We run 60 golf shops, which sell trolleys and hire them out by the day. Hire trolleys stand outdoors and are packed by people who have never seen them before.
We want our own walk-behind electric golf trolley, with three wheels, that folds into the boot of a small car.

1. Volume and price: 2,000 a year, at no more than 900 euros ex works with the battery.
2. Load: a 25 kg golf bag. People will also lean on the grip with 200 N.
3. Drive: 8 km/h on level grass, short banks of 15° with a full bag, and no running away downhill. Course rules limit the motors to a rated 200 W in all.
4. Range: 27 holes, about 13 km, on one charge. With a flat battery it must still roll freely by hand.
5. Packing without tools: within 750 x 750 x 200 mm once the battery and rear wheels are off, and no single lift over 7 kg.
6. Mass: at most 10.8 kg with the battery.
7. Width in use: at most 750 mm, for path gates.
8. Grip height: a setting below 1,000 mm and at least 100 mm of adjustment above it.
9. Weather: rain, wet grass and fertiliser. It must still look good after five seasons of hire.
10. It must fit what we own. Our accessories clamp on 30 mm round tube. Our chargers serve 25.2 V lithium packs, and their leads end in a male three-pole XLR.
11. Safety: the stop control, or a break in any wire of the speed or stop control, must stop both driven wheels.
12. Repair: our shops must be able to exchange a motor, and to correct a trolley that pulls to one side, with hand keys.
13. The maker is a tube fabricator. It can't roll tube, and stocks round tube of 14, 28, 30, 40, 50, 60 and 70 mm. It has no paint line.

**Design reasoning**

**What a 15° bank and a kerb ask**

I plan on 12.2 kg for the trolley, the sum of my piece estimates, and 25 kg for the bag: 365 N. Grass costs about 7% of the weight in rolling.

- Bank: 365 x (sin 15° + 0.07 cos 15°) = 119 N. At a wheel radius of 152 mm that is 18 N·m for both wheels.
- Range: 0.07 x 365 N x 13 km = 92 Wh at the wheels, or about 155 Wh from the pack at 60% efficiency.
- Kerb: the walker presses the grip down and lifts the front wheel. The bag's 220 N then hangs 326 mm ahead of the boom's pivot: 72 N·m, and about 80 with the boom and battery.

**Where the motors go**

| Option | Result |
|---|---|
| Motors in the wheel hubs | The wheels come off at every packing, so each needs a power connector in wet grass |
| One motor under the axle | Needs a differential, a second housing and more seals |
| Two tubular gear motors inside the axle | The axle is frame and housing in one; chosen |

Bought 100 W motors with 27:1 planetary gearheads keep to the 200 W and cost no gear tooling, which serves the price. Each gives 5 N·m rated and 10 N·m peak. The peak, 20 N·m in all, covers the 18 by only a tenth. The rated torque holds about 11% of slope: 10 / 0.152 / 365 = 0.18, less 0.07. At 4,300 / 27 = 159 rpm the trolley does 9 km/h.

**Two drives and a board in 500 mm of tube**

The motors are 54 mm across. A 57 mm tube would just sleeve them, but the maker has none and can't roll one. I take 60 x 1.5 mm and order the gearheads at 57.2 mm. Both ends are honed to 57.3 mm over 96 mm.

Each drive is 196 mm long with its bearing housing. That leaves 108 mm in the middle for a 100 mm controller, screwed to the left motor. Over the hub caps the trolley is 652 mm wide.

The wheel overhangs two 6001 bearings. With the whole 365 N on one wheel, the outer bearing sees 365 x 73 / 20 = 1.3 kN. The 12 mm shaft sees about 165 MPa at its 4 mm pin hole (12 N·m on 74 mm³), so it is hardened 420.

The heads of four M4 screws in the hub enter holes in a collar on the shaft by 3.5 mm. A sprung catch holds the wheel in one of two grooves. Pulled out 5.5 mm to the outer groove, the wheel runs free. Pressed again, the catch lets it come off.

**Folding to 200 mm**

The boom folds up 96° in front of the mast.

| Front wheel when folded | Thickness |
|---|---|
| Upright, as in use | About 258 mm: too thick |
| Boom turned a quarter first, wheel flat | About 165 mm; chosen |

So the boom ends in a spigot that plugs into the knuckle, where a spring button finds two holes, 90° apart. The mast slides over a spigot on the bracket and locks with a button too, which splits the load for lifting. A 6 mm key takes its steering torque, and six spring contacts carry the control signals across.

In use the knuckle's tail bears up against the bracket. Four disc springs press the knuckle on a bronze shim with 6 kN. I estimate 17 N·m of friction from this, enough to keep the boom from flopping.

**A grip that people lean on**

The hinge has 30 face teeth, so each step is 12°. The grip stands at 950, 1,040 or 1,118 mm.

With 200 N on the grip the hinge takes 200 x 0.45 = 90 N·m. At the teeth's mean radius of 14.4 mm that is 6.3 kN. Their 45° flanks push about as much along the M10 stud: 108 MPa on 58 mm². The mast sees 99 N·m above its spigot, or 115 MPa.

**Frame metal without a paint line**

Aluminium loses much of its strength beside a weld. It would need about 2.5 mm of wall, and would still save 0.7 kg over 1.4 m of frame tube. But it stains under fertiliser unless it is anodised after welding. Brushed 304 needs no coat. Its mass is for you to accept.

| Pieces | Material | Process |
|---|---|---|
| Axle, mast, handle, grip tubes | 304 | Stock tube, sawn, drilled |
| Boom tube, bag bows | 304 | Tube, bent |
| Centre bracket, knuckle, wheel arm, bow arm | 304 | Investment cast, machined |
| Spigots, hinge barrels, tooth ring, post, post socket | 304 | Turned, milled |
| Wheel shafts, front axle, pivot pin | 420 | Turned, hardened, ground |
| Bearing housings, collars, knob | 6061-T6 | Turned; knob also milled |
| Controller carrier | 6063-T6 | Extruded, sawn, milled |
| Hub plates; catches | 5052-H32; 304 | Laser cut; catches bent |
| Rims, battery holder, strap | PA6-GF30 | Moulded |
| Pod, hub caps; battery case, lid | ABS; PC-ABS V0 | Moulded |
| Tyres; motor supports; gasket | NR; NBR; EPDM | Moulded |
| Hinge sleeve | Brass C360 | Turned |

At 2,000 a year casting beats milling the bracket from solid: one piece joins axle, mast and boom, and only its pivot holes, two threads and a drain are drilled. Moulded rims need draft and even walls, so their spokes are hollow from behind.

A rib 11 mm wide stands in the bracket's angle between mast and boom. Without it the neck over the axle would be 12.8 mm deep, and the kerb's 80 N·m on 440 mm³ would give about 180 MPa; cast 304 yields at about 205. The rib makes the neck 22 mm deep: 80 N·m on 1,090 mm³, or 73 MPa. That leaves the fork's cheeks as the most stressed spot. The knuckle's tail bears about 25 mm behind the pivot, so the pivot takes some 3.4 kN, 16 mm ahead of the slot's end: 54 N·m on 540 mm³, or 100 MPa.

**Running straight**

The front axle sits between spherical washers in a slot. Two opposed grub screws swing it about 1° each way, and the cap nut then clamps it without pulling it square.

**Power and signals**

Twenty-one 18650 cells, seven in series, give 25.2 V and 9 Ah: 227 Wh. The pack hangs on two dovetails beside the boom. Its lead ends in a female XLR, which fits both the trolley and the chargers.

On a 15° bank the motors take about 18 A, but the XLR pair is rated for 16 A. So the controller caps the pack's current at 16 A. The bridges then lower the motors' voltage and not their current, which slows the climb but keeps the torque.

Six control cores run from the pod through the hinge and down the mast. The stop button is normally closed. A press, or a break in its loop or at either end of the dial, trips a latch that shorts both motors without the microcontroller. An open wiper reads as standstill. The bridges brake downhill into the pack, and short the windings if the rail passes 31 V.

**Assembly and repair**

1. Weld, hone, brush and passivate the frame.
2. Draw the leads out of the axle's left end, plug up the controller on the left drive, slide it in and fix it with two M4 screws. Then fit the right drive.
3. Press the sleeve into the mast, then stack bow and handle on it with the cores inside.
4. Pin the knuckle, plug on boom and mast, push on the wheels, hang on the battery.

To exchange a motor, the shop takes off the wheel, removes the two screws under the tube and draws the drive out. Slack leads let it be unplugged outside.

**Check against the brief**

| Need | Verdict |
|---|---|
| 1 Price | Not costed. Served by bought gear motors, castings and moulded rims; parts, tooling and labour must still be summed against the 900 euros |
| 2 Bag 25 kg | To be tested, with knocks at kerbs. The cheeks of the bracket's fork are the weak spot: an estimated 100 MPa with the loaded boom lifted, and cast 304 yields at about 205 |
| 2 Grip 200 N | Missed at rest: I estimate that 120 to 130 N lifts the front wheel, even with a full bag. A small wheel behind the axle must catch the trolley, bag or no bag; its reach and ground clearance have to be worked out. Strength is to be tested: stresses are moderate, but a hand-tight knob clamps only about 2.5 kN, so the teeth may shift. Their flanks must steepen to 10° off the stud's axis: 6.3 x tan 10° = 1.1 kN. Such teeth have broad tips, so it must be checked that hirers can't tighten the knob with tip on tip |
| 3 Speed, rated power | Met: 9 km/h, 200 W |
| 3 Bank of 15° | To be tested: wet grass may not grip. The pack's cap of 16 A doesn't lower the torque, but 20 against 18 N·m is thin on a guessed 7% for grass, and the brakes and small wheel add mass. Sum it again with them, and ask the motors' maker how long they bear twice their rated torque. If it falls short, gearheads of 30:1 would still give 8 km/h |
| 3 Downhill | Missed at rest, for want of a parking brake. On the move to be tested: braking is electric only |
| 4 Range | To be tested: 155 of 227 Wh |
| 4 Free rolling | Met, outer groove: the wheel moves out 5.5 mm, and its screw heads reach only 3.5 mm into the collar |
| 5 Packed size | Met as drawn: about 680 x 640 x 165 mm. The small wheel behind the axle must fold or come off by hand to keep within 200 mm |
| 5 Lifts | Met by estimate only with mast and boom unplugged: the bare axle is then heaviest at about 5.5 kg, which leaves 1.5 kg for the brakes, the longer tube and the small wheel. Missed if it is lifted folded in one piece: nearly 9 kg. May hirers load it in parts, or must 2 kg come off, and whatever these add? |
| 6 Mass | Missed: about 12.2 kg, 13% over. An anodised aluminium frame saves 0.7 of the 1.4 kg on its 30 mm tubes and, at equal wall, up to 0.7 on its 1.05 kg axle tube: 1.05 x (1 - 2.7 / 7.9). Whether its castings and turned pieces make up for the brakes and the small wheel must still be worked out. Do you want it, or the steel? |
| 7 Width | Met as drawn: 652 mm, or 663 mm with both wheels in the outer groove. That leaves 87 mm for the brakes |
| 8 Grip height | Met: 950 to 1,118 mm |
| 9 Weather | To be tested, but first the bare aluminium knob, grip cap, collars and bearing housings must be anodised, and the steel collar and post pins, snap buttons, front bearings and battery screws become stainless, or they will stain and rust |
| 10 Clamps, charger | Met: 30 mm mast and handle, 25.2 V pack, female XLR |
| 11 Stop | Missed on slopes, where shorted motors still creep: every stop must also cut the current that holds the new brakes off. On the level to be tested, wire by wire |
| 12 Repair | Met if the drive is exchanged whole, with its housing and collar. The collar covers the housing's screws, so to part motor and housing its pin must be driven out with a punch. Tracking is set with hand keys, about 1° each way; a trial must show whether that cures the pull |
| 13 Stock tube, no paint | Met: tubes of 14, 28, 30 and 60 mm, in brushed 304 |

There is no parking brake. The trolley creeps when it is stopped on a slope, and rolls once it is unplugged. Each drive needs a brake that springs on without current, the pair holding well above 365 x sin 15° x 0.152 = 14 N·m, as they add mass themselves; this lengthens the axle. When folded, the handle rests on the mast half a tooth out of mesh, so the knob stays loose.

**It still tips and rolls away**

The small rear wheel, the steeper teeth, the brakes and the anodised and stainless pieces of row 9 aren't in the model below yet, nor is a lighter frame. The first four hold up its release, and the wheel and brakes add mass.

design.py (build123d, millimetres) builds the pieces and their assembly, and ends with product, the parts list, where each made piece names the folder of its shop programs. Its other words: bodies: what moves as one, the first standing still; joins: how the copies of a body hold; joints: a tree, each at 0 in the pose drawn; stops: copies that meet at the end of a range; couples: gears, screws, belts and cables; rolls: how it runs on the floor; springs: their two ends; cables: drawn only; order: each copy with the way it comes from, and how far; show: about six seconds of the product at work; along: threaded on before the wire is fixed; carries: the load of its use; yearly: how many are made in a year; spec: the ratings, loads, sizes and flows of such a product; drives: what moves each axis; tools: tool points with their payload. Part 1 of 4:

FILE: design.py
import functools
import math

from build123d import *


# x points forward, y to the walker's left. A "station" is a distance along the axle from its middle, along the mast from the axle, or along boom or handle from its hinge.

LOW = (Align.CENTER, Align.CENTER, Align.MIN)
HIGH = (Align.CENTER, Align.CENTER, Align.MAX)
LEAD_IN, RING_EDGE, SPACER_PLAY = 0.5, 0.2, 0.2
DRAFT, RIM_DRAFT = 1, 0.55

# Skeleton
TUBE_D, TUBE_WALL = 30, 1.5  # takes 30 mm accessory clamps
TUBE_BORE = TUBE_D - 2 * TUBE_WALL
REAR_R, FRONT_R, WHEELBASE = 152, 83.5, 557
MAST_LEAN, MAST_AHEAD, MAST_SEAM, HINGE_STATION = 5.5, 7, 96, 618
PIVOT_X, PIVOT_RISE, BOOM_DROOP, BOOM_FOLD = 60, 6, 4, 96
HANDLE_RISE, HANDLE_Y, HANDLE_L, GRIP_STATION = 22, 84, 514, 487
STALK_RISE = 24

# Axle
AXLE_D, AXLE_WALL, AXLE_L = 60, 1.5, 500  # drawn tube; the shop stocks none of 57
AXLE_BORE = AXLE_D - 2 * AXLE_WALL
AXLE_SEAT_D, AXLE_SEAT_L, AXLE_MOUTH_D, AXLE_MOUTH_L = 57.3, 96, 58, 1.5  # honed for gearhead and bearing housing, with a lead-in for the O-ring
AXLE_SCREWS, M4_CLEAR, DRIVE_PLAY = (182, 237), 4.5, 0.1
AXLE_WIRE_HOLE, AXLE_WIRE_ANGLE, AXLE_WASHER_T = 18, 8, 0.8
POWER_WIRE_D, CONTROL_CABLE_D, CORE_D = 2.4, 3.5, 1.3
BUSH_LEADS = [(-2.3, -2, POWER_WIRE_D), (2.3, -2, POWER_WIRE_D), (0, 2.6, CONTROL_CABLE_D)]  # x, y and size of the leads in the axle's bush

# Gear motor, 54 mm across
MOTOR_D, MOTOR_L, BELL_D, BELL_L, MOTOR_SHAFT = 54, 95, 46, 8, 6
GEARHEAD_D, GEARHEAD_L, GEARHEAD_BOSS, GEAR_RATIO = AXLE_SEAT_D - DRIVE_PLAY, 52, 3, 27
TERMINAL_X, TERMINAL_Y, TERMINAL_L = 8, 14, 5
SUPPORT_L, SUPPORT_SQUEEZE, SUPPORT_STRETCH = BELL_L, 0.2, 1
BELL_SCREW_R, BELL_SCREW_DEEP = 18, 7  # two M4 holes in the end bell

# Controller and its carrier
BOARD_L, BOARD_W, BOARD_T, BOARD_DROP, BOARD_SCREW = 100, 52, 1.6, 8, (45.5, 21.5)
SUPPLY_PLUG, SUPPLY_PITCH, MOTOR_PLUG_X, MOTOR_PITCH, CONTROL_PLUG = (0, -5), 5, 38, 3.96, (0, 8)  # XT30, JST VH and JST PH sockets
CARRIER_PLAY, CARRIER_WALL, LEDGE_Y, LEDGE_T, LUG_W, LUG_L = 0.3, 1.5, 18.5, 3, 8, 6

# Bearing housing, wheel shaft and drive collar
NOSE_D, NOSE_L = AXLE_SEAT_D - DRIVE_PLAY, 41
NOSE_PCD, NOSE_HOLE, NOSE_CBORE, NOSE_CBORE_DEEP = 46, 3.5, 6, 3.5
NOSE_PIN_R, NOSE_PIN_HOLE, NOSE_PIN_DEEP = 25.5, 3, 3  # a pin in this hole turns the drive to its screws
NOSE_TAP_DEEP, NOSE_DRILL_DEEP, NOSE_WASHER_T = 8.5, 10, 0.5
NOSE_GROOVE_D, NOSE_GROOVE_W, NOSE_GROOVE_Z, NOSE_RING_CORD = 54.9, 2, 32.5, 1.5
SHAFT_D, BEARING_D, BEARING_W, BEARING_GAP = 12, 28, 8, 12  # bearing 6001
SEAL_D, SEAL_W = 22, 7  # shaft seal 12 x 22 x 7
CLIP_D, CLIP_W = 11.5, 1.1  # groove for circlip DIN 471 12 x 1
TANG_L, TANG_FLATS, SHAFT_HEAD_D, SHAFT_HEAD_L = 9, 8, 16, 7
SHAFT_END, SHAFT_FREE_D, SHAFT_CENTRE = 320, 11.96, 3
CATCH_GROOVE_D, CATCH_GROOVE_W, FREEWHEEL = 9.9, 2, 5.5
COLLAR_D, COLLAR_L, COLLAR_STATION, COLLAR_RECESS = 46, 13, 251, 22
PEG_PCD, PEG_HOLE, PEG_HOLE_DEEP = 33, 8, 4.5
COLLAR_PIN, COLLAR_PIN_L, COLLAR_PIN_Z = 4, 30, 5
NOSE_STATION = AXLE_L / 2 - NOSE_L
GEARHEAD_STATION = NOSE_STATION - GEARHEAD_L
MOTOR_STATION = GEARHEAD_STATION - MOTOR_L - BELL_L
BEARING_STATION = NOSE_STATION + GEARHEAD_BOSS
BEARING_SPAN = 2 * BEARING_W + BEARING_GAP

# Rear wheel, from its inboard edge
WHEEL_STATION, REAR_W, REAR_BORE_R, REAR_SEAT_R = 254, 70, 140, 144
REAR_SPOKE = dict(front=((18, 45), (80, 64), (141, REAR_W - 0.5)), back=((18, 21), (80, 45), (142, 45)), root=(21, 47, 1.5), tip=(140, 70, 22), lean=9.5, wall=3, hollow=(21.5, 139.7))
TREAD_DROP, TREAD_EDGE, TREAD_GROOVES, TREAD_PITCH, TREAD_GROOVE_R = 2, 2.5, 4, 13.5, 1.6
HUB_D, HUB_FACE, HUB_TOP, HUB_WALL, HUB_FLOOR, HUB_LIP = 43, 13.5, 47, 3.3, 4.4, 4
SLEEVE_D, SLEEVE_TOP, BUSH_D, BUSH_L, BUSH_SEAT_D = 20, 64, 14, 12, 14.03
INSERT_D, INSERT_L, INSERT_HOLE_DEEP = 5.65, 8, 10  # heat-set insert M4, 6.3 over its knurl
INSERT_HOLE = (2.88, 2.78)  # radius at mouth and floor
HUB_PLATE_D, HUB_PLATE_T, HUB_PLATE_BORE = 42, 3, 13
HUB_CAP_L, HUB_CAP_WALL, HUB_CAP_RECESS = 25, 2, 28
CATCH_T, CATCH_W, CATCH_BACK, CATCH_FRONT, CATCH_HOLE, CATCH_TRAVEL = 1.5, 17, 8.5, 10.5, 13, 1.5
CATCH_TAB_W, CATCH_REACH, CATCH_PAD, CATCH_FINGER_W, CATCH_FINGER_L = 8, 25.5, 7.5, 2.4, 4
CATCH_SPRING_D, CATCH_SPRING_WIRE, CATCH_SPRING_L, CATCH_PLAY = 4, 0.5, 10, 0.2
CATCH_STATION = WHEEL_STATION + HUB_FACE + CATCH_PLAY / 2
RIGHT_WHEEL_TURN, LEFT_WHEEL_TURN, FRONT_WHEEL_TURN = 216, 160, 89

# Front wheel, from its left edge
FRONT_W, FRONT_BORE_R, FRONT_SEAT_R, FRONT_TYRE_W, FRONT_DROP, FRONT_EDGE = 40, 68, 72, 43, 2.5, 5
FRONT_SEAM_W, FRONT_SEAM_H, SPOKE_RIBS, SPOKE_RIB_T = 0.8, 0.25, (30, 43, 56), 1.5
FRONT_SPOKE = dict(front=((11, 26), (40, 36.5), (69, FRONT_W - 0.5)), back=((11, 9), (40, 20), (70, 19)), root=(14, 27, 1.5), tip=(68, 40, 12.7), lean=7, wall=2.4, hollow=(14.2, 67.7))
FRONT_HUB_D, FRONT_HUB_FACE, FRONT_HUB_L = 28, 1, 30
FRONT_AXLE_D, FRONT_BEARING_D, FRONT_BEARING_W, FRONT_SHOULDER_D, FRONT_BEARING_PRESS = 8, 22, 7, 19.5, 0.08  # bearing 608
FRONT_COLLAR_D, FRONT_OFFSET, FRONT_RING_L, NUT_GRIP = 12, 6, 2, 8
ARM_W, ARM_T, ARM_Y, ARM_BEND_R, ARM_FROM_TIP, ARM_FLARE, ARM_FLARE_L = 17, 13, 40.5, 17, 13, 2.5, 22
BOSS_SIDE, BOSS_L, BOSS_GRUB_Y, GRUB_THREAD, GRUB_L = 20, 23, 39, 4, 8
BOSS_SLOT_L, BOSS_SLOT_W = 9.6, 8.2  # the axle swings 1 degree fore or aft in this slot to set the tracking
BALL_WASHER_D, BALL_WASHER_BORE, BALL_WASHER_T, BALL_WASHER_R = 17, 8.4, 3.2, 12  # spherical washer DIN 6319 C for M8
CONE_SEAT_BORE, CONE_SEAT_MOUTH, CONE_SEAT_T, CONE_SEAT_SLOPE = 9.6, 14.5, 3.5, 30  # its conical seat, DIN 6319 D
FRONT_HUB_Y = FRONT_W / 2 - FRONT_HUB_FACE
BOSS_Y = FRONT_HUB_Y + FRONT_OFFSET

# Centre bracket and plug joints
STUB_BORE, ELBOW_D, ELBOW_R = 25, 29.5, 54
STUB_FLOOR, STUB_HOLE, STUB_BUSH_SQUEEZE, DRAIN_D = 35, 14, 1.3, 3
BEAD_R, BEAD_SINK, BRACKET_RIPPLES, SOCKET_RIPPLES, ARM_RIPPLES = 2.5, 0.3, 60, 22, 16  # weld beads
FORK_GAP, FORK_END, FORK_SPOT_D, FORK_SPOT_Y = 17, 14.5, 14, 12
FORK_ROOT_R = 2.5  # where the cheeks leave the elbow
NECK_RIB_W, NECK_RIB_X, NECK_RIB_Z = 11, 80, 68  # a rib deepens the neck over the axle; its slope runs from so far ahead of the axle's middle to so far above it
TONGUE_W, TAIL_L, TAIL_TOP, SHOULDER_X = 16, 28.5, 5, 15.5
PIVOT_D, PIVOT_HEAD_D, PIVOT_PLAY, PIVOT_PRESS, PIVOT_DRAW, PIVOT_THREAD = 10, 13, 0.05, 0.08, 0.8, 6
PIVOT_SHIM_D, PIVOT_SHIM_T, PIVOT_WASHER_D, PIVOT_WASHER_T = 24, 0.5, 13, 3
DISCS, DISC_D, DISC_BORE, DISC_T, DISC_CONE, DISC_PRESSED, DISC_POCKET_D, DISC_POCKET_DEEP = 4, 20, 10.2, 1.1, 0.45, 0.34, 20.5, 5  # disc springs DIN 2093 A 20
XLR_STATION, XLR_PAD_W, XLR_PAD_H, XLR_PAD_Y, XLR_BLEND, XLR_FLANGE = 67, 22, 25, 21, 3, 2
XLR_HOLE, XLR_MOUTH, XLR_DEEP, XLR_SCREW = 19, 16, 18, (7.6, 9.2)  # XLR chassis connector, IEC 61076-2-103
XLR_THREAD, XLR_TAP_DEEP, XLR_DRILL_DEEP = 2.5, 5, 6
SOCKET_D, SPIGOT_D, SPIGOT_BORE, SPIGOT_COLLAR, SPIGOT_SEAT_L = 27.2, 27.1, 22, 8, 5
MAST_PLUG_L, BOOM_PLUG_L, MAST_SOCKET_L = 70, 56, 92
MAST_BUTTON, BOOM_BUTTON, SNAP_D, SPIGOT_HOLE, LOCK_HOLE = 18, 25, 8, 8.3, 8.5
LOCK_W = 8.05  # the boom's button holes are this narrow across the tube, so that it cannot roll
KEY_W, KEY_H, KEY_L, KEY_TOP, KEY_PLAY = 6, 4, 22, 17, 0.05  # a key on the left of the mast's spigot takes the steering torque
CONTACT_L, CONTACT_FLANGE, CONTACT_RIB, CONTACT_FACE, CONTACT_BACK = 8, 2, 3, 4, 18  # from the spigot's end
CONTACT_SCREW_Z, CONTACT_RING_Z, CONTACT_GROOVE_D, CONTACT_GROOVE_W = 9, 14.5, 24.8, 2
STUB_TOP = MAST_SEAM - SPIGOT_COLLAR

# Boom
BOOM_SEAM, BOOM_KNEE, BOOM_KICK, BOOM_BEND_R, BOOM_NOSE = 77, 373, 39, 50, 99
SOCKET_DEEP = BOOM_PLUG_L + 2
CAP_T, CAP_SEAT_L, CAP_SEAT_D = 2, 4, 26.8

# Hinge, by its distance to the left of the mast
BARREL_D, BARREL_BORE, MAST_BARREL_END, HANDLE_BARREL_END, HANDLE_BARREL_EDGE, RING_Y, RING_W = 35, 26, -26, 106, 1.5, 26, 8
TEETH, TEETH_D, TEETH_PLANE, TOOTH_TIP, TOOTH_LIFT, SEAM_GAP = 30, 31.5, 2, 0.5, 1.2, 0.15
MAST_BARREL_FLOOR, HANDLE_BARREL_FLOOR, BARREL_WIRE_HOLE, HANDLE_WIRE_Y = 4, 19, 14, 79
WIRE_BUSH_BORE, WIRE_BUSH_L, WIRE_BUSH_SQUEEZE = 11, 5.5, 0.4
STUD_D, STUD_L, STUD_IN, STUD_CLEAR = 10, 145, 10, 10.2
HINGE_SPRING_D, HINGE_SPRING_WIRE = 14, 1.5
PILOT_FROM, PILOT_SEAT_TO, PILOT_TO, PILOT_BORE, PILOT_PRESS, PILOT_PLAY, PILOT_LEAD = 9, 23, 64, 23, 0.05, 0.07, 1  # the hinge's sleeve
BARREL_CORE, EYE_D, EYE_CAST_D, EYE_PRESS = 25, 32, 30.8, 0.03
COPE_LAND = 11  # from the barrel's axis to the end of a coped tube
KNOB_L, KNOB_BASE_D, KNOB_BASE_L, KNOB_CORE_D, KNOB_D, KNOB_LOBE_W, KNOB_FILLET, KNOB_TURN = 36, 36, 5, 39, 51, 19, 4.5, 54
KNOB_TAP_DEEP, KNOB_DRILL_DEEP, KNOB_WASHER_T = 26, 29, 1

# Bag bows
STALK_D, STALK_OFFSET, STALK_L, CROSS_D, CROSS_END_R, EAR_BLEND = 12, 24, 126, 13, 3.5, 20
BOW_D, BOW_WALL, BOW_R, BOW_HALF, BOW_SLEEVE_D, UPPER_NOTCH, LOWER_NOTCH = 14, 1, 150, 47, 17.5, 9, 14
UPPER_BOW_TILT, LOWER_BOW_TILT = 21, 44
POST_STATION, POST_D, LOWER_BOW_RISE, POST_SWIVEL = 326, 12, 70, 90
POST_SOCKET_D, POST_SOCKET_TOP, POST_FLOOR = 18, 35, 17
POST_PIN, POST_PIN_L, POST_PIN_Z, POST_RING_Z, POST_RING_CORD, POST_GROOVE_D, POST_GROOVE_W, POST_PLAY = 3, 10, 5, 12, 1.5, 9.6, 2, 0.08
POST_LIFT, POST_NOTCH_W = 3.5, 3.1
CORD_D, BALL_D = 4, 24
CORD_BUSH_BORE, CORD_BUSH_L = 10, 4

# Handle
GRIP_TUBE_D, GRIP_WALL, GRIP_COVER_T, GRIP_COVER_L, GRIP_END_Y, GRIP_SEAM = 28, 1.2, 1.5, 115, -53, 0.4
GRIP_CAP_D, GRIP_CAP_T, GRIP_CAP_SEAT_L, GRIP_CAP_DISH, GRIP_CAP_FLUTES = 31, 6, 8, 25, 24
STITCH_PITCH, STITCH_EDGE, STITCH_HOLE, SEAM_TURN = 5, 3, 1.5, 75
POD_STATION, POD_L, POD_W, POD_FACE, POD_FOOT, POD_WALL = 423, 68, 26, 24, 9.8, 2
GASKET_T, GASKET_SQUEEZE, GASKET_INSET = 1, 0.2, 0.5
POD_PLUG_X, POD_PLUG_L, POD_PLUG_PITCH = -70, 16, 2
POD_THREAD, POD_SCREW_X, POD_BUTTON_X, POD_DIAL_X = 3, 28.5, -12, 13
RIVET_NUT_HOLE, RIVET_NUT_HEAD, RIVET_NUT_HEAD_T, RIVET_NUT_L, RIVET_NUT_THREAD_L = 5, 8, 0.8, 7.7, 3.7
WINDOW_L, WINDOW_W, VENT_D = 45, 19, 4
DIAL_D, DIAL_L, DIAL_RIBS = 22, 20, 16
END_CAP_BORE, END_CAP_SEAT_L, END_CAP_FLOOR, END_BUTTON_THREAD = 24, 8, 4, 16  # tapped M16 x 1 for the timer button

# Battery and holder
BATTERY_STATION, CASE_L, CASE_W, CASE_H, LID_H, CASE_WALL, CASE_CORNER = 164, 142, 62, 60, 20, 2.2, 4
CASE_SIDE, CASE_RIM, CASE_DRAFT, CASE_SCREW_IN = 27, 23.5, 0.6, 4.2
CELL_D, CELL_L, CELL_PITCH, CELL_ROWS, CELL_COLUMNS = 18.4, 65, 18.5, 7, 3  # 18650 cells
PAD_T, PAD_SQUEEZE, STRIP_T, BMS_L, BMS_W, BMS_T, BMS_TAIL = 3, 1, 0.2, 112, 40, 1.6, 8.5
LID_WALL, LID_SEAL_T, LID_SEAL_SQUEEZE, LID_WASHER_T = 3.1, 1.5, 0.5, 0.5
BUFFER_D, BUFFER_H, BUFFER_X, BUFFER_BELOW_RIM, RAMP_DEEP, RAMP_L = 12, 6, 13.5, 50, 1.2, 6
GAUGE_LAMPS, GAUGE_PITCH, GAUGE_X, GAUGE_D = 5, 5, -62, 2
LEAD_D, LEAD_HOLE, LEAD_Y, LEAD_Z = 7, 10, CELL_PITCH / 2, 12
HOLDER_L, HOLDER_TOP, HOLDER_FACE, HOLDER_DEEP, HOLDER_WALL = 100, 20, 22, 13, 3
HOLDER_H = 54  # long enough that the battery cannot cock on its rails
HOLDER_FOOT, HOLDER_MIDDLE = HOLDER_TOP - HOLDER_H, HOLDER_TOP - HOLDER_H / 2
DOVETAIL_X, DOVETAIL_ROOT, DOVETAIL_TOP, DOVETAIL_T, DOVETAIL_PLAY, DOVETAIL_FLANK_PLAY = 36, 14, 24, 4.5, 0.3, 0.1
CLAMP_W, CLAMP_PAD_W, CLAMP_WALL, CLAMP_SCREW_Z, CLAMP_BOSS_D, CLAMP_SLIT, CLAMP_SEAT = 14, 28, 3.5, 21.5, 11.5, 1, 4.5


def sin(angle):
    return math.sin(math.radians(angle))


def cos(angle):
    return math.cos(math.radians(angle))


def tan(angle):
    return math.tan(math.radians(angle))


def frame(origin, x, z):
    return Plane(origin, x_dir=x, z_dir=z).location


# Where the links lie
AXLE = Pos(0, 0, REAR_R)
RIGHT, LEFT = AXLE * frame((0, 0, 0), (1, 0, 0), (0, -1, 0)), AXLE * frame((0, 0, 0), (-1, 0, 0), (0, 1, 0))
STUB = Rot(0, -MAST_LEAN, 0) * Pos(MAST_AHEAD, 0, 0)
FORK = Pos(PIVOT_X, 0, PIVOT_RISE) * Rot(0, BOOM_DROOP, 0)
MAST, BOOM = AXLE * STUB, AXLE * FORK
HINGE = Pos((MAST * Pos(0, 0, HINGE_STATION)).position)
HANDLE = HINGE * Pos(0, HANDLE_Y, 0) * Rot(0, HANDLE_RISE - 90, 0)
STALK = HINGE * Rot(0, -STALK_RISE, 0)
BOOM_TIP = BOOM * Pos(BOOM_KNEE, 0, 0) * Rot(0, -BOOM_KICK, 0) * Pos(BOOM_NOSE, 0, 0)
ARM_REACH = (BOOM_TIP * Pos(-ARM_FROM_TIP, 0, 0)).position - Vector(WHEELBASE, 0, FRONT_R)
ARM = frame((WHEELBASE, 0, FRONT_R), ARM_REACH, (0, 1, 0))
ARM_SLOPE = math.degrees(math.atan2(ARM_REACH.Z, -ARM_REACH.X))


def half_section(points):
    """The sketch of a round piece, from (radius, z) corners."""
    with BuildSketch(Plane.XZ) as sketch:
        with BuildLine():
            Polyline(*points, close=True)
        make_face()
    return sketch.sketch


def sleeve(outside, bore, length, edge=RING_EDGE):
    with BuildPart() as ring:
        Cylinder(outside / 2, length, align=LOW)
        Cylinder(bore / 2, length, align=LOW, mode=Mode.SUBTRACT)
        if edge:
            chamfer(ring.edges().filter_by(GeomType.CIRCLE), edge)
    return ring.part


def drilled(d, deep, point=118):
    """The room that a twist drill leaves under z = 0."""
    with BuildPart() as hole:
        revolve(half_section([(0, 1), (d / 2, 1), (d / 2, -deep), (0, -deep - d / 2 / tan(point / 2))]), Axis.Z)
    return hole.part


def tapped(d, pitch, tap_deep, drill_deep):
    """A blind tapped hole under z = 0."""
    core = round(d - pitch, 2)
    with BuildPart() as hole:
        revolve(half_section([(0, 1), (d / 2, 1), (d / 2, -tap_deep), (core / 2, -tap_deep), (core / 2, -drill_deep), (0, -drill_deep - core / 2 / tan(59))]), Axis.Z)
    return hole.part


# ---------------------------------------------------------------- Axle


def make_axle_tube():
    with BuildPart() as tube:
        Cylinder(AXLE_D / 2, AXLE_L)
        Cylinder(AXLE_BORE / 2, AXLE_L, mode=Mode.SUBTRACT)
        with Locations(*[(0, 0, side * (AXLE_L - AXLE_SEAT_L) / 2) for side in (1, -1)]):
            Cylinder(AXLE_SEAT_D / 2, AXLE_SEAT_L, mode=Mode.SUBTRACT)
        with Locations(*[Rot(turn, 0, 0) * Pos(0, 0, AXLE_L / 2) for turn in (0, 180)]):
            Cone(AXLE_SEAT_D / 2, AXLE_MOUTH_D / 2, AXLE_MOUTH_L, align=HIGH, mode=Mode.SUBTRACT)
        with Locations(*[(0, -AXLE_D / 2, side * z) for z in AXLE_SCREWS for side in (1, -1)]):
            Cylinder(M4_CLEAR / 2, 10, rotation=(90, 0, 0), mode=Mode.SUBTRACT)
        with Locations(Rot(0, 0, -AXLE_WIRE_ANGLE) * Rot(-90, 0, 0)):
            Cylinder(AXLE_WIRE_HOLE / 2, AXLE_D, align=LOW, mode=Mode.SUBTRACT)
    return tube.part


def fork_slot():
    """The room in which the knuckle's tongue swings; its roof stops the open boom and its front edge the folded one."""
    reach, tail = 3 * TUBE_D, TAIL_L + 10
    edge = lambda z: (-(TUBE_D / 2 - z * cos(BOOM_FOLD)) / sin(BOOM_FOLD), z)
    with BuildPart() as slot:
        with BuildSketch(Plane(FORK * Plane.XZ.location)):
            Polygon((-tail, -TUBE_D), (reach, -TUBE_D), (reach, TUBE_D), edge(TUBE_D), edge(TAIL_TOP), (-tail, TAIL_TOP), align=None)
        extrude(amount=FORK_GAP / 2, both=True)
        fillet(slot.edges().filter_by(Axis(FORK * Rot(0, 90 - BOOM_FOLD, 0))), FORK_ROOT_R)
    return slot.part


XLR_PAD = STUB * frame((0, -XLR_PAD_Y, XLR_STATION), (1, 0, 0), (0, -1, 0))
XLR_SCREWS = [(side * XLR_SCREW[0], side * XLR_SCREW[1]) for side in (1, -1)]
STUB_DRAIN = STUB * Pos(0, TUBE_D / 2, STUB_FLOOR + DRAIN_D / 2 + 0.1) * Rot(-90, 0, 0)


@functools.cache
def make_centre_bracket(machined=True, ribbed=True):
    top, end = (STUB * Pos(0, 0, XLR_STATION - 10)).position, (FORK * Pos(FORK_END, 0, 0)).position
    corner = Axis(STUB).intersect(Axis(FORK * Rot(0, 90, 0)))
    with BuildPart() as bracket:
        with Locations(STUB):
            Cylinder(TUBE_D / 2, STUB_TOP, align=LOW, rotation=(0, 0, 180))
        with BuildSketch(Plane(XLR_PAD)):
            RectangleRounded(XLR_PAD_W, XLR_PAD_H, 2)
        extrude(amount=-XLR_PAD_Y)
        fillet(bracket.edges(Select.NEW), XLR_BLEND)
        with BuildLine() as elbow:
            FilletPolyline(top, corner, end, radius=ELBOW_R)
        with BuildSketch(Plane(top, x_dir=(0, 1, 0), z_dir=Axis(STUB).direction)):
            Circle(ELBOW_D / 2)
        sweep(path=elbow.line)
        if ribbed:
            with BuildSketch(Plane.XZ):
                Polygon((0, 0), (NECK_RIB_X, 0), (0, NECK_RIB_Z), align=None)
            extrude(amount=NECK_RIB_W / 2, both=True)  # the fork's slot cuts it off where the folded boom lies
        with BuildSketch(Plane(FORK * Plane.XZ.location)):
            Rectangle(TUBE_D, TUBE_D, align=(Align.MIN, Align.MIN))
            Circle(FORK_END - 0.2, mode=Mode.SUBTRACT)
        extrude(amount=TUBE_D, both=True, mode=Mode.SUBTRACT)  # the knuckle's shoulder swings over this round
        Cylinder(AXLE_D / 2, 2 * TUBE_D, rotation=(90, 0, 0), mode=Mode.SUBTRACT)
        add(fork_slot(), mode=Mode.SUBTRACT)
        with Locations(STUB * Pos(0, 0, STUB_FLOOR)):
            Cylinder(STUB_BORE / 2, STUB_TOP, align=LOW, mode=Mode.SUBTRACT)
            Cylinder(STUB_HOLE / 2, STUB_FLOOR, align=HIGH, mode=Mode.SUBTRACT)
        with Locations(XLR_PAD):
            Cylinder(XLR_HOLE / 2 + 0.1, XLR_PAD_Y, align=HIGH, mode=Mode.SUBTRACT)
        with Locations(*[FORK * Rot(side * 90, 0, 0) * Pos(0, 0, FORK_SPOT_Y) for side in (1, -1)]):
            Cylinder(FORK_SPOT_D / 2, 5, align=LOW, mode=Mode.SUBTRACT)
        if machined:
            with Locations(FORK):
                Cylinder(PIVOT_D / 2, TUBE_D, rotation=(90, 0, 0), align=LOW, mode=Mode.SUBTRACT)
                Cylinder(PIVOT_HEAD_D / 2, TUBE_D, rotation=(-90, 0, 0), align=LOW, mode=Mode.SUBTRACT)  # the pin's knurled head is pressed into the left cheek
            with Locations(*[XLR_PAD * Pos(*spot) for spot in XLR_SCREWS]):
                add(tapped(XLR_THREAD, 0.45, XLR_TAP_DEEP, XLR_DRILL_DEEP), mode=Mode.SUBTRACT)
            with Locations(STUB_DRAIN):
                Cylinder(DRAIN_D / 2, TUBE_D - STUB_BORE, align=HIGH, mode=Mode.SUBTRACT)
    return bracket.part


def make_axle_bush():
    """Threaded on the three leads and pushed down the spigot, whose bore guides its flange, until this seats on the bracket's floor."""
    r, nose = (STUB_HOLE + STUB_BUSH_SQUEEZE) / 2, -10
    with BuildPart() as bush:
        revolve(half_section([(0, nose), (r - 1.5, nose), (r, nose + 3), (r, 0), (SPIGOT_BORE / 2 - 0.5, 0), (SPIGOT_BORE / 2 - 0.5, 2), (0, 2)]), Axis.Z)
        for x, y, d in BUSH_LEADS:
            with Locations((x, y)):
                Cylinder(d / 2, -2 * nose, mode=Mode.SUBTRACT)
    return bush.part


def weld_bead(piece, tube, ripples, welded=lambda point: True):
    """The rippled fillet round the edge of the piece's saddle on the tube."""
    saddle = max((face for face in piece.faces() if all(tube.distance_to(edge @ 0.5) < 0.01 for edge in face.edges())), key=lambda face: face.area)
    seam = [saddle.outer_wire() @ ((k + 0.5) / ripples) for k in range(ripples)]
    with BuildPart() as bead:
        with Locations(*[Plane(point, z_dir=saddle.normal_at(point)).offset(BEAD_SINK) for point in seam if welded(point)]):
            Sphere(BEAD_R)
        add(tube, mode=Mode.SUBTRACT)
        add(piece, mode=Mode.SUBTRACT)
    return bead.part


def make_bracket_weld():
    """Inside the fork, where the knuckle's tail swings, the seam is fused tight without filler."""
    outside_fork = lambda point: point.X < MAST_AHEAD or abs(point.Y) > FORK_GAP / 2 + BEAD_R
    plain = make_centre_bracket(ribbed=False)  # the neck's rib stays clear of the bead
    return weld_bead(plain, Cylinder(AXLE_D / 2, 2 * TUBE_D, rotation=(90, 0, 0)), BRACKET_RIPPLES, outside_fork)


def spigot_outline(plug_l, seat_d):
    seat_end = -SPIGOT_COLLAR - SPIGOT_SEAT_L
    return [(seat_d / 2 - 0.3, seat_end), (seat_d / 2, seat_end + 0.3), (seat_d / 2, -SPIGOT_COLLAR), (TUBE_D / 2, -SPIGOT_COLLAR), (TUBE_D / 2, 0),
            (SPIGOT_D / 2, 0), (SPIGOT_D / 2, plug_l - 2), (SPIGOT_D / 2 - 0.8, plug_l)]


MAST_SPIGOT, BOOM_SPIGOT = spigot_outline(MAST_PLUG_L, STUB_BORE - 0.2), spigot_outline(BOOM_PLUG_L, CAP_SEAT_D)


def window(length, width, z, turn=0):
    """A round-ended slot along z, through the wall of a tube on its +x side, or turned on from there."""
    with BuildPart() as slot:
        with BuildSketch(Plane((0, 0, z), x_dir=(0, 0, 1), z_dir=(cos(turn), sin(turn), 0))):
            SlotOverall(length, width)
        extrude(amount=TUBE_D)
    return slot.part


def spigot(outline):
    with BuildPart() as part:
        revolve(half_section([(SPIGOT_BORE / 2, outline[0][1]), *outline, (SPIGOT_BORE / 2, outline[-1][1])]), Axis.Z)
    return part.part


KEY_Z, KEY_FACE = KEY_TOP - KEY_L / 2, TUBE_D / 2 - 0.3
RIB_NOTCH = (2 * CONTACT_RIB + 1, CONTACT_RIB + 0.1, MAST_PLUG_L)  # clocks the contact plug


def make_mast_spigot():
    with BuildPart() as part:
        add(spigot(MAST_SPIGOT))
        with Locations(Pos(0, 0, MAST_BUTTON) * Rot(0, 90, 0)):
            Cylinder(SPIGOT_HOLE / 2, TUBE_D, align=LOW, mode=Mode.SUBTRACT)
        add([window(KEY_L, KEY_W, KEY_Z, 90), window(*RIB_NOTCH, 90)], mode=Mode.SUBTRACT)
    return part.part


def make_mast_key():
    with BuildPart() as key:
        with BuildSketch(Plane((0, KEY_FACE, KEY_Z), x_dir=(0, 0, 1), z_dir=(0, 1, 0))):
            SlotOverall(KEY_L, KEY_W)
        extrude(amount=-KEY_H)
    return key.part


def make_boom_spigot():
    with BuildPart() as part:
        add(spigot(BOOM_SPIGOT))
        add(window(SPIGOT_HOLE, LOCK_W, BOOM_BUTTON), mode=Mode.SUBTRACT)
    return part.part


SNAP_W, SNAP_T, SNAP_L, SNAP_TOP = 10, 0.6, 48, 16.5
SNAP_SEAT = math.sqrt(SPIGOT_BORE**2 - SNAP_W**2) / 2 + 0.03


def make_snap_spring():
    z, flat = SNAP_SEAT - SNAP_T / 2, SNAP_D / 2 + 2
    back = flat + SNAP_T / 2 - SNAP_L
    with BuildPart() as clip:
        with BuildSketch(Plane.XZ):
            with BuildLine():
                FilletPolyline((flat, z), (-flat, z), (back, 2.4), (back, -2.4), (-flat, -z), (flat, -z), radius=1.8)
            trace(line_width=SNAP_T)
        extrude(amount=SNAP_W / 2, both=True)
    return clip.part


def make_snap_button():
    with BuildPart() as button:
        with Locations((0, 0, SNAP_SEAT)):
            Cylinder(SNAP_D / 2, SNAP_TOP - SNAP_SEAT, align=LOW)
        fillet(button.edges().sort_by(Axis.Z)[-1], 0.2 * SNAP_D)
    return button.part


def make_contact_plug():
    """Its flange stands on the spigot's end, and its rib lies in the notch there."""
    with BuildPart() as plug:
        Cylinder(SPIGOT_BORE / 2 - 0.05, CONTACT_L, align=HIGH)
        Cylinder(SPIGOT_D / 2 - 0.8, CONTACT_FLANGE, align=LOW)
        with Locations((0, SPIGOT_BORE / 2, 0)):
            Box(CONTACT_RIB, CONTACT_RIB, CONTACT_RIB - 1, align=HIGH)
        with Locations((0, 0, CONTACT_FLANGE)), PolarLocations(6, 6):
            Cylinder(2, 0.5, align=LOW)  # gold-plated pads
    return plug.part


CONTACT_SCREW = Pos(0, TUBE_D / 2, CONTACT_SCREW_Z) * Rot(-90, 0, 0)
CONTACT_TAP_DEEP = 7.5


def make_contact_socket():
    """A screw through the mast's wall sets its depth and turn. Its leads are potted in."""
    with BuildPart() as socket:
        with Locations((0, 0, CONTACT_FACE)):
            Cylinder(SPIGOT_D / 2, CONTACT_BACK - CONTACT_FACE, align=LOW)
        chamfer(socket.edges().sort_by(Axis.Z)[-1], LEAD_IN)
        with Locations((0, 0, CONTACT_RING_Z - CONTACT_GROOVE_W / 2)):
            add(sleeve(TUBE_D, CONTACT_GROOVE_D, CONTACT_GROOVE_W, 0), mode=Mode.SUBTRACT)
        with Locations(CONTACT_SCREW):
            Cylinder(1.5, CONTACT_TAP_DEEP, align=HIGH, mode=Mode.SUBTRACT)
        with Locations((0, 0, CONTACT_FLANGE + 0.5)), PolarLocations(6, 6):
            Cylinder(0.9, 2, align=LOW)  # gold-plated spring pins, pressed in by half of their 3 mm stroke
    return socket.part


XLR_PINS = [(-4, 1.5), (4, 1.5), (0, -4)]


def make_xlr_socket():
    with BuildPart() as socket:
        with BuildSketch():
            RectangleRounded(XLR_PAD_W, XLR_PAD_H, 2)
        extrude(amount=XLR_FLANGE)
        Cylinder(XLR_HOLE / 2, XLR_DEEP, align=HIGH)
        with Locations((0, 0, XLR_FLANGE)):
            Cylinder(XLR_MOUTH / 2, XLR_DEEP - 2, align=HIGH, mode=Mode.SUBTRACT)
            with Locations(*XLR_SCREWS):
                CounterSinkHole(1.35, 2.8, XLR_FLANGE, counter_sink_angle=90)
        with Locations(*[(x, y, -5) for x, y in XLR_PINS]):
            Cylinder(1.2, XLR_DEEP - 1, align=HIGH)  # pins, with their solder cups behind
        with Locations((0, XLR_MOUTH / 2, -3.5)):
            Box(4.4, 2, 4, mode=Mode.SUBTRACT)  # latch window
    return socket.part


def make_xlr_plug():
    nose = XLR_MOUTH / 2 - 0.1
    with BuildPart() as plug:
        revolve(half_section([(0, -13.5), (nose - 0.5, -13.5), (nose, -13), (nose, XLR_FLANGE), (9, XLR_FLANGE), (9, 21), (0, 21)]), Axis.Z)
        with Locations(*[(x, y, -4) for x, y in XLR_PINS]):
            Cylinder(1.2, 10, align=HIGH, mode=Mode.SUBTRACT)
        with BuildSketch(Plane.YZ):
            Polygon((nose - 1, -5), (nose, -5), (nose + 0.6, -2.5), (nose + 0.6, -1.6), (nose - 1, -1.6), align=None)  # latch
            with Locations((9, 9)):
                Rectangle(3, 8)  # its release
        extrude(amount=2, both=True)
    return plug.part


XLR_BOOT_END = 61


def make_xlr_boot():
    with BuildPart() as boot:
        revolve(half_section([(0, 21), (9, 21), (9.6, 22), (9.6, 37), (8, 40), (5.8, 54), (6.2, 55), (6.2, 57), (5.2, 58), (5, XLR_BOOT_END),
                              (LEAD_D / 2 + 0.1, XLR_BOOT_END), (LEAD_D / 2 + 0.1, 45), (0, 45)]), Axis.Z)
        with Locations((0, 0, 30)), PolarLocations(10, 8):
            Box(1.6, 2.4, 11, mode=Mode.SUBTRACT)
    return boot.part


# ---------------------------------------------------------------- Drives


def make_motor_stator():
    with BuildPart() as stator:
        Cylinder(BELL_D / 2, BELL_L, align=LOW)
        with Locations((0, 0, BELL_L)):
            Cylinder(MOTOR_D / 2, MOTOR_L, align=LOW)
        chamfer(stator.edges().group_by(Axis.Z)[0], LEAD_IN)
        with Locations((0, 0, BELL_L)):
            Cylinder(19.5, MOTOR_L - 6, align=LOW, mode=Mode.SUBTRACT)  # inside the magnets
        with Locations((0, 0, 2)):
            Cylinder(MOTOR_SHAFT / 2 + 0.03, BELL_L + MOTOR_L, align=LOW, mode=Mode.SUBTRACT)
        with Locations((TERMINAL_X, TERMINAL_Y), (-TERMINAL_X, TERMINAL_Y)):
            Box(4.8, 0.8, TERMINAL_L, align=HIGH)
        with PolarLocations(BELL_SCREW_R, 2, 90):
            Cylinder(2, BELL_SCREW_DEEP, align=LOW, mode=Mode.SUBTRACT)
    return stator.part


def make_motor_armature():
    end, r = BELL_L + MOTOR_L, MOTOR_SHAFT / 2
    with BuildPart() as armature:
        revolve(half_section([(0, 2.1), (r, 2.1), (r, BELL_L + 0.1), (9, BELL_L + 0.1), (9, 22), (16, 24), (17, 31), (19, 31), (19, end - 16), (17, end - 16),
                              (15, end - 8), (5, end - 8), (5, end - 6.1), (r, end - 6.1), (r, end + 1), (0, end + 1)]), Axis.Z)  # commutator, windings and stack
        with Locations((0, 0, 31)), PolarLocations(19, 12):
            Box(3, 2, end - 47, align=LOW, mode=Mode.SUBTRACT)
    return armature.part


def make_sun_pinion():
    with BuildPart() as pinion:
        Cylinder(4.5, 11, align=LOW)
        chamfer(pinion.edges(), 0.3)
    return pinion.part


def make_gearhead():
    with BuildPart() as case:
        revolve(half_section([(19, 0.9), (6, 0.9), (6, 0), (GEARHEAD_D / 2 - LEAD_IN, 0), (GEARHEAD_D / 2, LEAD_IN), (GEARHEAD_D / 2, GEARHEAD_L), (BEARING_D / 2 - 0.03, GEARHEAD_L),
                              (BEARING_D / 2 - 0.03, GEARHEAD_L + GEARHEAD_BOSS), (12, GEARHEAD_L + GEARHEAD_BOSS), (12, 38), (19, 38)]), Axis.Z)
        with Locations((0, 0, GEARHEAD_L)), PolarLocations(NOSE_PCD / 2, 4, 45):
            Cylinder(1.5, 10, align=HIGH, mode=Mode.SUBTRACT)
        with Locations(Pos(0, -GEARHEAD_D / 2, AXLE_SCREWS[0] - GEARHEAD_STATION) * Rot(90, 0, 0)):
            Cylinder(2, 7.8, align=HIGH, mode=Mode.SUBTRACT)
    return case.part


def make_planet_carrier():
    end = BEARING_STATION - SHAFT_HEAD_L - GEARHEAD_STATION - 0.3
    with BuildPart() as carrier:
        revolve(half_section([(0, 13), (18, 13), (18, 17), (5, 17), (5, 31), (18, 31), (18, 37.9), (11.95, 37.9), (11.95, end), (0, end)]), Axis.Z)
        with Locations((0, 0, 1), (0, 0, 19)), PolarLocations(11.75, 3):
            Cylinder(7.1, 12, align=LOW)  # the planets of both stages
        with BuildSketch(Plane.XY.offset(end)):
            Circle(SHAFT_D / 2 + 0.05)
            Rectangle(TANG_FLATS + 0.06, 2 * SHAFT_D, mode=Mode.INTERSECT)
        extrude(amount=-TANG_L, mode=Mode.SUBTRACT)
    return carrier.part


def make_motor_support():
    outside, bore = AXLE_BORE + SUPPORT_SQUEEZE, BELL_D - SUPPORT_STRETCH
    with BuildPart() as ring:
        Cylinder(outside / 2, SUPPORT_L, align=LOW)
        Cylinder(bore / 2, SUPPORT_L, align=LOW, mode=Mode.SUBTRACT)
        chamfer(ring.edges().filter_by(GeomType.CIRCLE), LEAD_IN)
    return ring.part


def make_controller():
    with BuildPart() as board:
        with BuildSketch():
            Rectangle(BOARD_L, BOARD_W)
            with GridLocations(2 * BOARD_SCREW[0], 2 * BOARD_SCREW[1], 2, 2):
                Circle(1.6, mode=Mode.SUBTRACT)
        extrude(amount=BOARD_T)
    return board.part


# The carrier is screwed to the left motor's end bell. It slides into the axle on its round back, which passes the board's heat to the tube.
CARRIER_R, CARRIER_START, CARRIER_END = AXLE_BORE / 2 - CARRIER_PLAY, -BOARD_L / 2, MOTOR_STATION
LUG_TOP, LUG_FLOOR = M4_CLEAR - BELL_SCREW_R, CARRIER_WALL + 1.7 - CARRIER_R
BOARD_SCREWS = [(x * BOARD_SCREW[0], y * BOARD_SCREW[1]) for x in (1, -1) for y in (1, -1)]


def carrier_section():
    under = (Align.CENTER, Align.MAX)
    with BuildSketch() as sketch:
        Circle(CARRIER_R)
        Circle(CARRIER_R - CARRIER_WALL, mode=Mode.SUBTRACT)
        with Locations((0, -BOARD_DROP)):
            Rectangle(AXLE_D, LEDGE_T, align=under)
            Rectangle(2 * LEDGE_Y, LEDGE_T, align=under, mode=Mode.SUBTRACT)
            Rectangle(BOARD_W, AXLE_D, align=under, mode=Mode.INTERSECT)
        with Locations((0, LUG_TOP)):
            Rectangle(LUG_W, CARRIER_R, align=under)
        Circle(CARRIER_R, mode=Mode.INTERSECT)
        with Locations((0, -BELL_SCREW_R)):
            Circle(M4_CLEAR / 2, mode=Mode.SUBTRACT)
    return sketch.sketch

def make_controller_carrier():
    with BuildPart() as carrier:
        extrude(Plane.YZ.offset(CARRIER_START) * carrier_section(), amount=CARRIER_END - CARRIER_START)
        with Locations((CARRIER_END - LUG_L, 0, LUG_FLOOR)):
            Box(2 * BOARD_L, 2 * LUG_W, LUG_TOP - LUG_FLOOR, align=(Align.MAX, Align.CENTER, Align.MIN), mode=Mode.SUBTRACT)  # leaves the lug
        with Locations(*[(x, y, -BOARD_DROP) for x, y in BOARD_SCREWS]):
            Cylinder(1.5, LEDGE_T, align=HIGH, mode=Mode.SUBTRACT)
    return carrier.part


NOSE_OUTSIDE = [(NOSE_D / 2 - 1, 0), (NOSE_D / 2, 1), (NOSE_D / 2, NOSE_L - LEAD_IN), (NOSE_D / 2 - LEAD_IN, NOSE_L)]
NOSE_INSIDE = [(BEARING_D / 2 + LEAD_IN, 0), (BEARING_D / 2, LEAD_IN), (BEARING_D / 2, GEARHEAD_BOSS + BEARING_SPAN), (SEAL_D / 2, GEARHEAD_BOSS + BEARING_SPAN),
               (SEAL_D / 2, NOSE_L - LEAD_IN), (SEAL_D / 2 + LEAD_IN, NOSE_L)]


def make_bearing_housing():
    with BuildPart() as nose:
        revolve(half_section(NOSE_OUTSIDE + NOSE_INSIDE[::-1]), Axis.Z)
        with Locations((0, 0, NOSE_GROOVE_Z)):
            add(sleeve(AXLE_D, NOSE_GROOVE_D, NOSE_GROOVE_W, 0), mode=Mode.SUBTRACT)
        with Locations((0, 0, NOSE_L)), PolarLocations(NOSE_PCD / 2, 4, 45):
            CounterBoreHole(NOSE_HOLE / 2, NOSE_CBORE / 2, NOSE_CBORE_DEEP, NOSE_L)
        with Locations((0, NOSE_PIN_R, NOSE_L)):
            add(drilled(NOSE_PIN_HOLE, NOSE_PIN_DEEP), mode=Mode.SUBTRACT)
        with Locations(Pos(0, -NOSE_D / 2, AXLE_SCREWS[1] - NOSE_STATION) * Rot(90, 0, 0)):
            add(tapped(4, 0.7, NOSE_TAP_DEEP, NOSE_DRILL_DEEP), mode=Mode.SUBTRACT)
    return nose.part


# The shaft is drawn from the shoulder that the inner bearing stands on.
SHAFT_TIP, SHAFT_TAIL, SHAFT_SEAT_END = SHAFT_END - BEARING_STATION, -SHAFT_HEAD_L - TANG_L, COLLAR_STATION + COLLAR_L - BEARING_STATION
SHAFT_OUTSIDE = [(SHAFT_D / 2 - LEAD_IN, SHAFT_TAIL), (SHAFT_D / 2, SHAFT_TAIL + LEAD_IN), (SHAFT_D / 2, -SHAFT_HEAD_L), (SHAFT_HEAD_D / 2, -SHAFT_HEAD_L), (SHAFT_HEAD_D / 2, 0),
                 (SHAFT_D / 2, 0), (SHAFT_D / 2, SHAFT_SEAT_END), (SHAFT_FREE_D / 2, SHAFT_SEAT_END + 1), (SHAFT_FREE_D / 2, SHAFT_TIP - 3), (SHAFT_FREE_D / 2 - 1.5, SHAFT_TIP)]
CATCH_GROOVES = [CATCH_STATION + (CATCH_T - CATCH_GROOVE_W) / 2 - BEARING_STATION + shift for shift in (0, FREEWHEEL)]  # drive, freewheel
SHAFT_PIN_Z = COLLAR_STATION + COLLAR_PIN_Z - BEARING_STATION


def make_wheel_shaft():
    with BuildPart() as shaft:
        revolve(half_section([(0, SHAFT_TAIL), *SHAFT_OUTSIDE, (SHAFT_CENTRE / 2, SHAFT_TIP), (0, SHAFT_TIP - SHAFT_CENTRE / 2 / tan(30))]), Axis.Z)
        with Locations((0, 0, BEARING_SPAN)):
            add(sleeve(SHAFT_HEAD_D, CLIP_D, CLIP_W, 0), mode=Mode.SUBTRACT)
        with Locations(*[(0, 0, z) for z in CATCH_GROOVES]):
            add(sleeve(SHAFT_HEAD_D, CATCH_GROOVE_D, CATCH_GROOVE_W, 0), mode=Mode.SUBTRACT)
        with Locations(*[(side * (TANG_FLATS + SHAFT_D) / 2, 0, -SHAFT_HEAD_L) for side in (1, -1)]):
            Box(SHAFT_D, SHAFT_D, TANG_L, align=HIGH, mode=Mode.SUBTRACT)
        with Locations((0, 0, SHAFT_PIN_Z)):
            Cylinder(COLLAR_PIN / 2, SHAFT_HEAD_D, rotation=(0, 90, 0), mode=Mode.SUBTRACT)
    return shaft.part


def make_bearing_spacer():
    return sleeve(SHAFT_HEAD_D, SHAFT_D + SPACER_PLAY, BEARING_GAP)


COLLAR_OUTSIDE = [(COLLAR_D / 2 - LEAD_IN, 0), (COLLAR_D / 2, LEAD_IN), (COLLAR_D / 2, COLLAR_L - LEAD_IN), (COLLAR_D / 2 - LEAD_IN, COLLAR_L)]
COLLAR_BORE = SHAFT_D + 0.02
COLLAR_INSIDE = [(COLLAR_BORE / 2 + LEAD_IN, 0), (COLLAR_BORE / 2, LEAD_IN), (COLLAR_BORE / 2, COLLAR_L - 0.6), (COLLAR_RECESS / 2, COLLAR_L - 0.6), (COLLAR_RECESS / 2, COLLAR_L)]


def make_drive_collar():
    with BuildPart() as collar:
        revolve(half_section(COLLAR_OUTSIDE + COLLAR_INSIDE[::-1]), Axis.Z)
        with Locations((0, 0, COLLAR_L)), PolarLocations(PEG_PCD / 2, 4, 45):
            add(drilled(PEG_HOLE, PEG_HOLE_DEEP), mode=Mode.SUBTRACT)
        with Locations((0, 0, COLLAR_PIN_Z)):
            Cylinder(COLLAR_PIN / 2, COLLAR_D, rotation=(0, 90, 0), mode=Mode.SUBTRACT)
    return collar.part


def make_shaft_seal():
    r, room, w = SHAFT_D / 2, (SEAL_D - SHAFT_D) / 2, SEAL_W
    ring = [(0.93, 0), (1, 0.1), (1, 0.9), (0.93, 1), (0.76, 1), (0.72, 0.95), (0.72, 0.28)]
    lip = [(0.3, 0.28), (0.25, 0.42), (0.3, 0.56), (0.3, 0.76), (0.36, 0.8), (0.36, 0.88), (0.3, 0.95), (0.23, 0.95), (0, 0.72), (0.205, 0.28), (0.22, 0)]
    with BuildPart() as seal:
        revolve(half_section([(r + a * room, b * w) for a, b in ring] + [(r + a * w, b * w) for a, b in lip]), Axis.Z)
    return seal.part


def make_circlip():
    inner, band, lug, gap = CLIP_D / 2, 1.8, 3.3, 3.3
    with BuildPart() as clip:
        with BuildSketch():
            with Locations((0, 0.2 * band)):
                Circle(inner + 0.8 * band)
            with Locations((-gap, -0.6 * inner), (gap, -0.6 * inner)):
                Rectangle(gap + 0.1, inner + lug, align=(Align.CENTER, Align.MAX))
            Circle(inner + lug, mode=Mode.INTERSECT)
            Circle(inner, mode=Mode.SUBTRACT)
            Rectangle(gap, inner + 2 * lug, align=(Align.CENTER, Align.MAX), mode=Mode.SUBTRACT)
            with Locations((-gap, -6.5), (gap, -6.5)):
                Circle(0.85, mode=Mode.SUBTRACT)
        extrude(amount=1)
    return clip.part


def make_spring_pin(d, length):
    with BuildPart() as pin:
        Cylinder(d / 2, length, align=HIGH)
        chamfer(pin.edges().filter_by(GeomType.CIRCLE), 0.1 * d)
        Cylinder(0.3 * d, length, align=HIGH, mode=Mode.SUBTRACT)
        with Locations((0, -d / 2, 0)):
            Box(0.12 * d, d, length, align=HIGH, mode=Mode.SUBTRACT)
    return pin.part


# ---------------------------------------------------------------- Wheels


def spoke_band(spoke, sink=0, sink_back=0):
    """The dished ring that the spokes are cut from, with its face and its back sunk by so much."""
    with BuildPart() as band:
        with BuildSketch(Plane.XZ):
            with BuildLine():
                face, under = [(r, z - sink) for r, z in spoke["front"]], [(r, z - sink_back) for r, z in spoke["back"]]
                ThreePointArc(*face)
                ThreePointArc(*under)
                Line(face[0], under[0])
                Line(face[-1], under[-1])
            make_face()
        revolve(axis=Axis.Z)
    return band.part


def spoke_wedge(spoke, inset=0):
    """A spoke's flat flanks, along x: its root and tip are (radius, height, half width), and the flanks spread inboard by lean."""
    slope = tan(spoke["lean"])
    root, tip = [Vector(r, 0, z + (half - inset) / slope) for r, z, half in (spoke["root"], spoke["tip"])]  # where the flanks would meet
    start, deep = root - (tip - root) * 0.1, tip.Z + 2 * REAR_W
    with BuildPart() as wedge:
        with BuildSketch(Plane.YZ.offset(start.X)):
            Polygon((0, start.Z), (-deep * slope, start.Z - deep), (deep * slope, start.Z - deep), align=None)
        extrude(amount=1.2 * (tip - root).length, dir=(tip - root).normalized())
    return wedge.part


@functools.cache
def spoke_hollow(rear):
    s = REAR_SPOKE if rear else FRONT_SPOKE
    (near, far), taper = s["hollow"], REAR_W * tan(RIM_DRAFT)
    with BuildPart() as hollow:
        add(spoke_wedge(s, s["wall"]))
        add(spoke_band(s, s["wall"], 2 * s["wall"]), mode=Mode.INTERSECT)
        revolve(half_section([(near, 0), (far, 0), (far - taper, REAR_W), (near + taper, REAR_W)]), Axis.Z, mode=Mode.INTERSECT)
    return hollow.part


def spoke_ribs():
    """The cross ribs in a front spoke's hollow."""
    s = FRONT_SPOKE
    with BuildPart() as ribs:
        with BuildSketch(Plane.XY.offset(FRONT_W)):
            with Locations(*[(r, 0) for r in SPOKE_RIBS]):
                Rectangle(SPOKE_RIB_T, FRONT_W)
        extrude(amount=-FRONT_W, taper=RIM_DRAFT)
        add(spoke_wedge(s, s["wall"] / 2), mode=Mode.INTERSECT)
        add(spoke_band(s, s["wall"] / 2, -1.5), mode=Mode.INTERSECT)
    return ribs.part


def spokes(rear):
    s = REAR_SPOKE if rear else FRONT_SPOKE
    with BuildPart() as spoke:
        add(spoke_wedge(s))
        add(spoke_band(s), mode=Mode.INTERSECT)
        add(spoke_hollow(rear), mode=Mode.SUBTRACT)
        if not rear:
            add(spoke_ribs())
    with BuildPart() as three:
        with PolarLocations(0, 3, 60):
            add(spoke.part)
    return three.part


def rim_section(bore_r, seat_r, width, waist):
    slope = tan(RIM_DRAFT)
    return [(bore_r + waist * slope, 0), (seat_r + width * slope, 0), (seat_r, width), (bore_r + (width - waist) * slope, width), (bore_r, waist)]


HUB_WAIST, REAR_WAIST = 23.6, 45.9  # where the mould parts on hub and rim
HUB_TOP_R = HUB_D / 2 - (HUB_TOP - HUB_WAIST) * tan(DRAFT)
HUB_LIP_R = HUB_TOP_R - HUB_CAP_WALL - 0.05
CATCH_FLOOR = HUB_FACE + CATCH_T + CATCH_PLAY


def catch_outline(grow=0, stroke=0):
    """The catch as it sits in the shaft's groove; grown and drawn out by its stroke, it is its channel in the hub."""
    with BuildSketch() as sketch:
        with Locations(((CATCH_FRONT - CATCH_BACK - stroke) / 2, 0)):
            RectangleRounded(CATCH_FRONT + CATCH_BACK + stroke + 2 * grow, CATCH_W + 2 * grow, 3.5 + grow)
        Rectangle(CATCH_REACH - 2 * CATCH_T + 2 * stroke, CATCH_TAB_W + 2 * grow, align=(Align.MIN, Align.CENTER))
    return sketch.sketch


@functools.cache
def make_rear_rim(reamed=True):
    slope, floor, inner = tan(DRAFT), HUB_FACE + HUB_FLOOR, HUB_TOP_R - HUB_WALL
    lip_top, middle = HUB_TOP + HUB_LIP, (CATCH_FLOOR + SLEEVE_TOP) / 2
    with BuildPart() as rim:
        revolve(half_section(rim_section(REAR_BORE_R, REAR_SEAT_R, REAR_W, REAR_WAIST)), Axis.Z)
        add(spokes(True))
        revolve(half_section([(0, HUB_FACE), (HUB_D / 2 - (HUB_WAIST - HUB_FACE) * slope, HUB_FACE), (HUB_D / 2, HUB_WAIST), (HUB_TOP_R, HUB_TOP), (HUB_LIP_R, HUB_TOP),
                              (HUB_LIP_R - HUB_LIP * slope, lip_top), (0, lip_top)]), Axis.Z)
        revolve(half_section([(0, floor), (inner - (lip_top - floor) * slope / 1.5, floor), (inner, lip_top), (0, lip_top)]), Axis.Z, mode=Mode.SUBTRACT)
        with Locations((0, 0, floor)):
            Cone(SLEEVE_D / 2, SLEEVE_D / 2 - (SLEEVE_TOP - floor) * slope, SLEEVE_TOP - floor, align=LOW)
            with PolarLocations(PEG_PCD / 2, 4, 45):
                Cone(4.6, 4.4, INSERT_HOLE_DEEP + 2 - HUB_FLOOR, align=LOW)  # bosses for the peg screws
        with BuildSketch(Plane.XY.offset(floor)):
            with PolarLocations((SLEEVE_D / 2 + inner) / 2, 4, 45):
                Rectangle(inner - SLEEVE_D / 2 + 4, 2.4)
        extrude(amount=HUB_TOP - 3 - floor, taper=DRAFT * 0.7)  # ribs
        core, taper = BUSH_D / 2 - 0.35, (SLEEVE_TOP - middle) * tan(RIM_DRAFT)
        revolve(half_section([(0, 0), (core + middle * tan(RIM_DRAFT) - taper, 0), (core - taper, middle), (core, SLEEVE_TOP), (0, SLEEVE_TOP)]), Axis.Z, mode=Mode.SUBTRACT)
        if reamed:
            Cylinder(BUSH_SEAT_D / 2, SLEEVE_TOP, align=LOW, mode=Mode.SUBTRACT)
        extrude(Plane.XY.offset(HUB_FACE) * catch_outline(CATCH_PLAY, CATCH_TRAVEL), amount=CATCH_FLOOR - HUB_FACE, mode=Mode.SUBTRACT)
        with Locations((-CATCH_BACK - CATCH_SPRING_L / 2, 0, HUB_FACE)):
            Box(CATCH_SPRING_L, CATCH_SPRING_D + 0.4, (CATCH_T + CATCH_SPRING_D) / 2 + CATCH_PLAY, align=LOW, mode=Mode.SUBTRACT)
        with Locations((0, 0, HUB_FACE)), PolarLocations(PEG_PCD / 2, 4, 45):
            Cone(*INSERT_HOLE, INSERT_HOLE_DEEP, align=LOW, mode=Mode.SUBTRACT)
    return rim.part


def tyre(seat_r, width, bulge, radius, drop, edge, grooves):
    """A crowned tyre on its rim's seat, which is width wide."""
    with BuildPart() as part:
        with BuildSketch(Plane.XZ) as sketch:
            with BuildLine():
                Polyline((radius - drop, -bulge), (seat_r + width * tan(RIM_DRAFT), 0), (seat_r, width), (radius - drop, width + bulge))
                ThreePointArc((radius - drop, width + bulge), (radius, width / 2), (radius - drop, -bulge))
            make_face()
            fillet(sketch.vertices().sort_by(Axis.X)[-2:], edge)
            for k in range(grooves):
                across = (k - (grooves - 1) / 2) * TREAD_PITCH
                with Locations((radius - drop * (2 * across / width) ** 2 + 0.2, width / 2 + across)):
                    Circle(TREAD_GROOVE_R, mode=Mode.SUBTRACT)
        revolve(axis=Axis.Z)
    return part.part


def make_rear_tyre():
    return tyre(REAR_SEAT_R, REAR_W, 0, REAR_R, TREAD_DROP, TREAD_EDGE, TREAD_GROOVES)


def make_front_tyre():
    crown, middle, half = FRONT_R - FRONT_SEAM_H, FRONT_W / 2, FRONT_SEAM_W / 2
    with BuildPart() as part:
        add(tyre(FRONT_SEAT_R, FRONT_W, (FRONT_TYRE_W - FRONT_W) / 2, crown, FRONT_DROP, FRONT_EDGE, 0))
        revolve(half_section([(crown - FRONT_SEAM_H, middle - 2 * half), (FRONT_R, middle - half / 2), (FRONT_R, middle + half / 2), (crown - FRONT_SEAM_H, middle + 2 * half)]), Axis.Z)  # the mould's seam
    return part.part


FRONT_HUB_WAIST, FRONT_WAIST = 11.3, 19.9
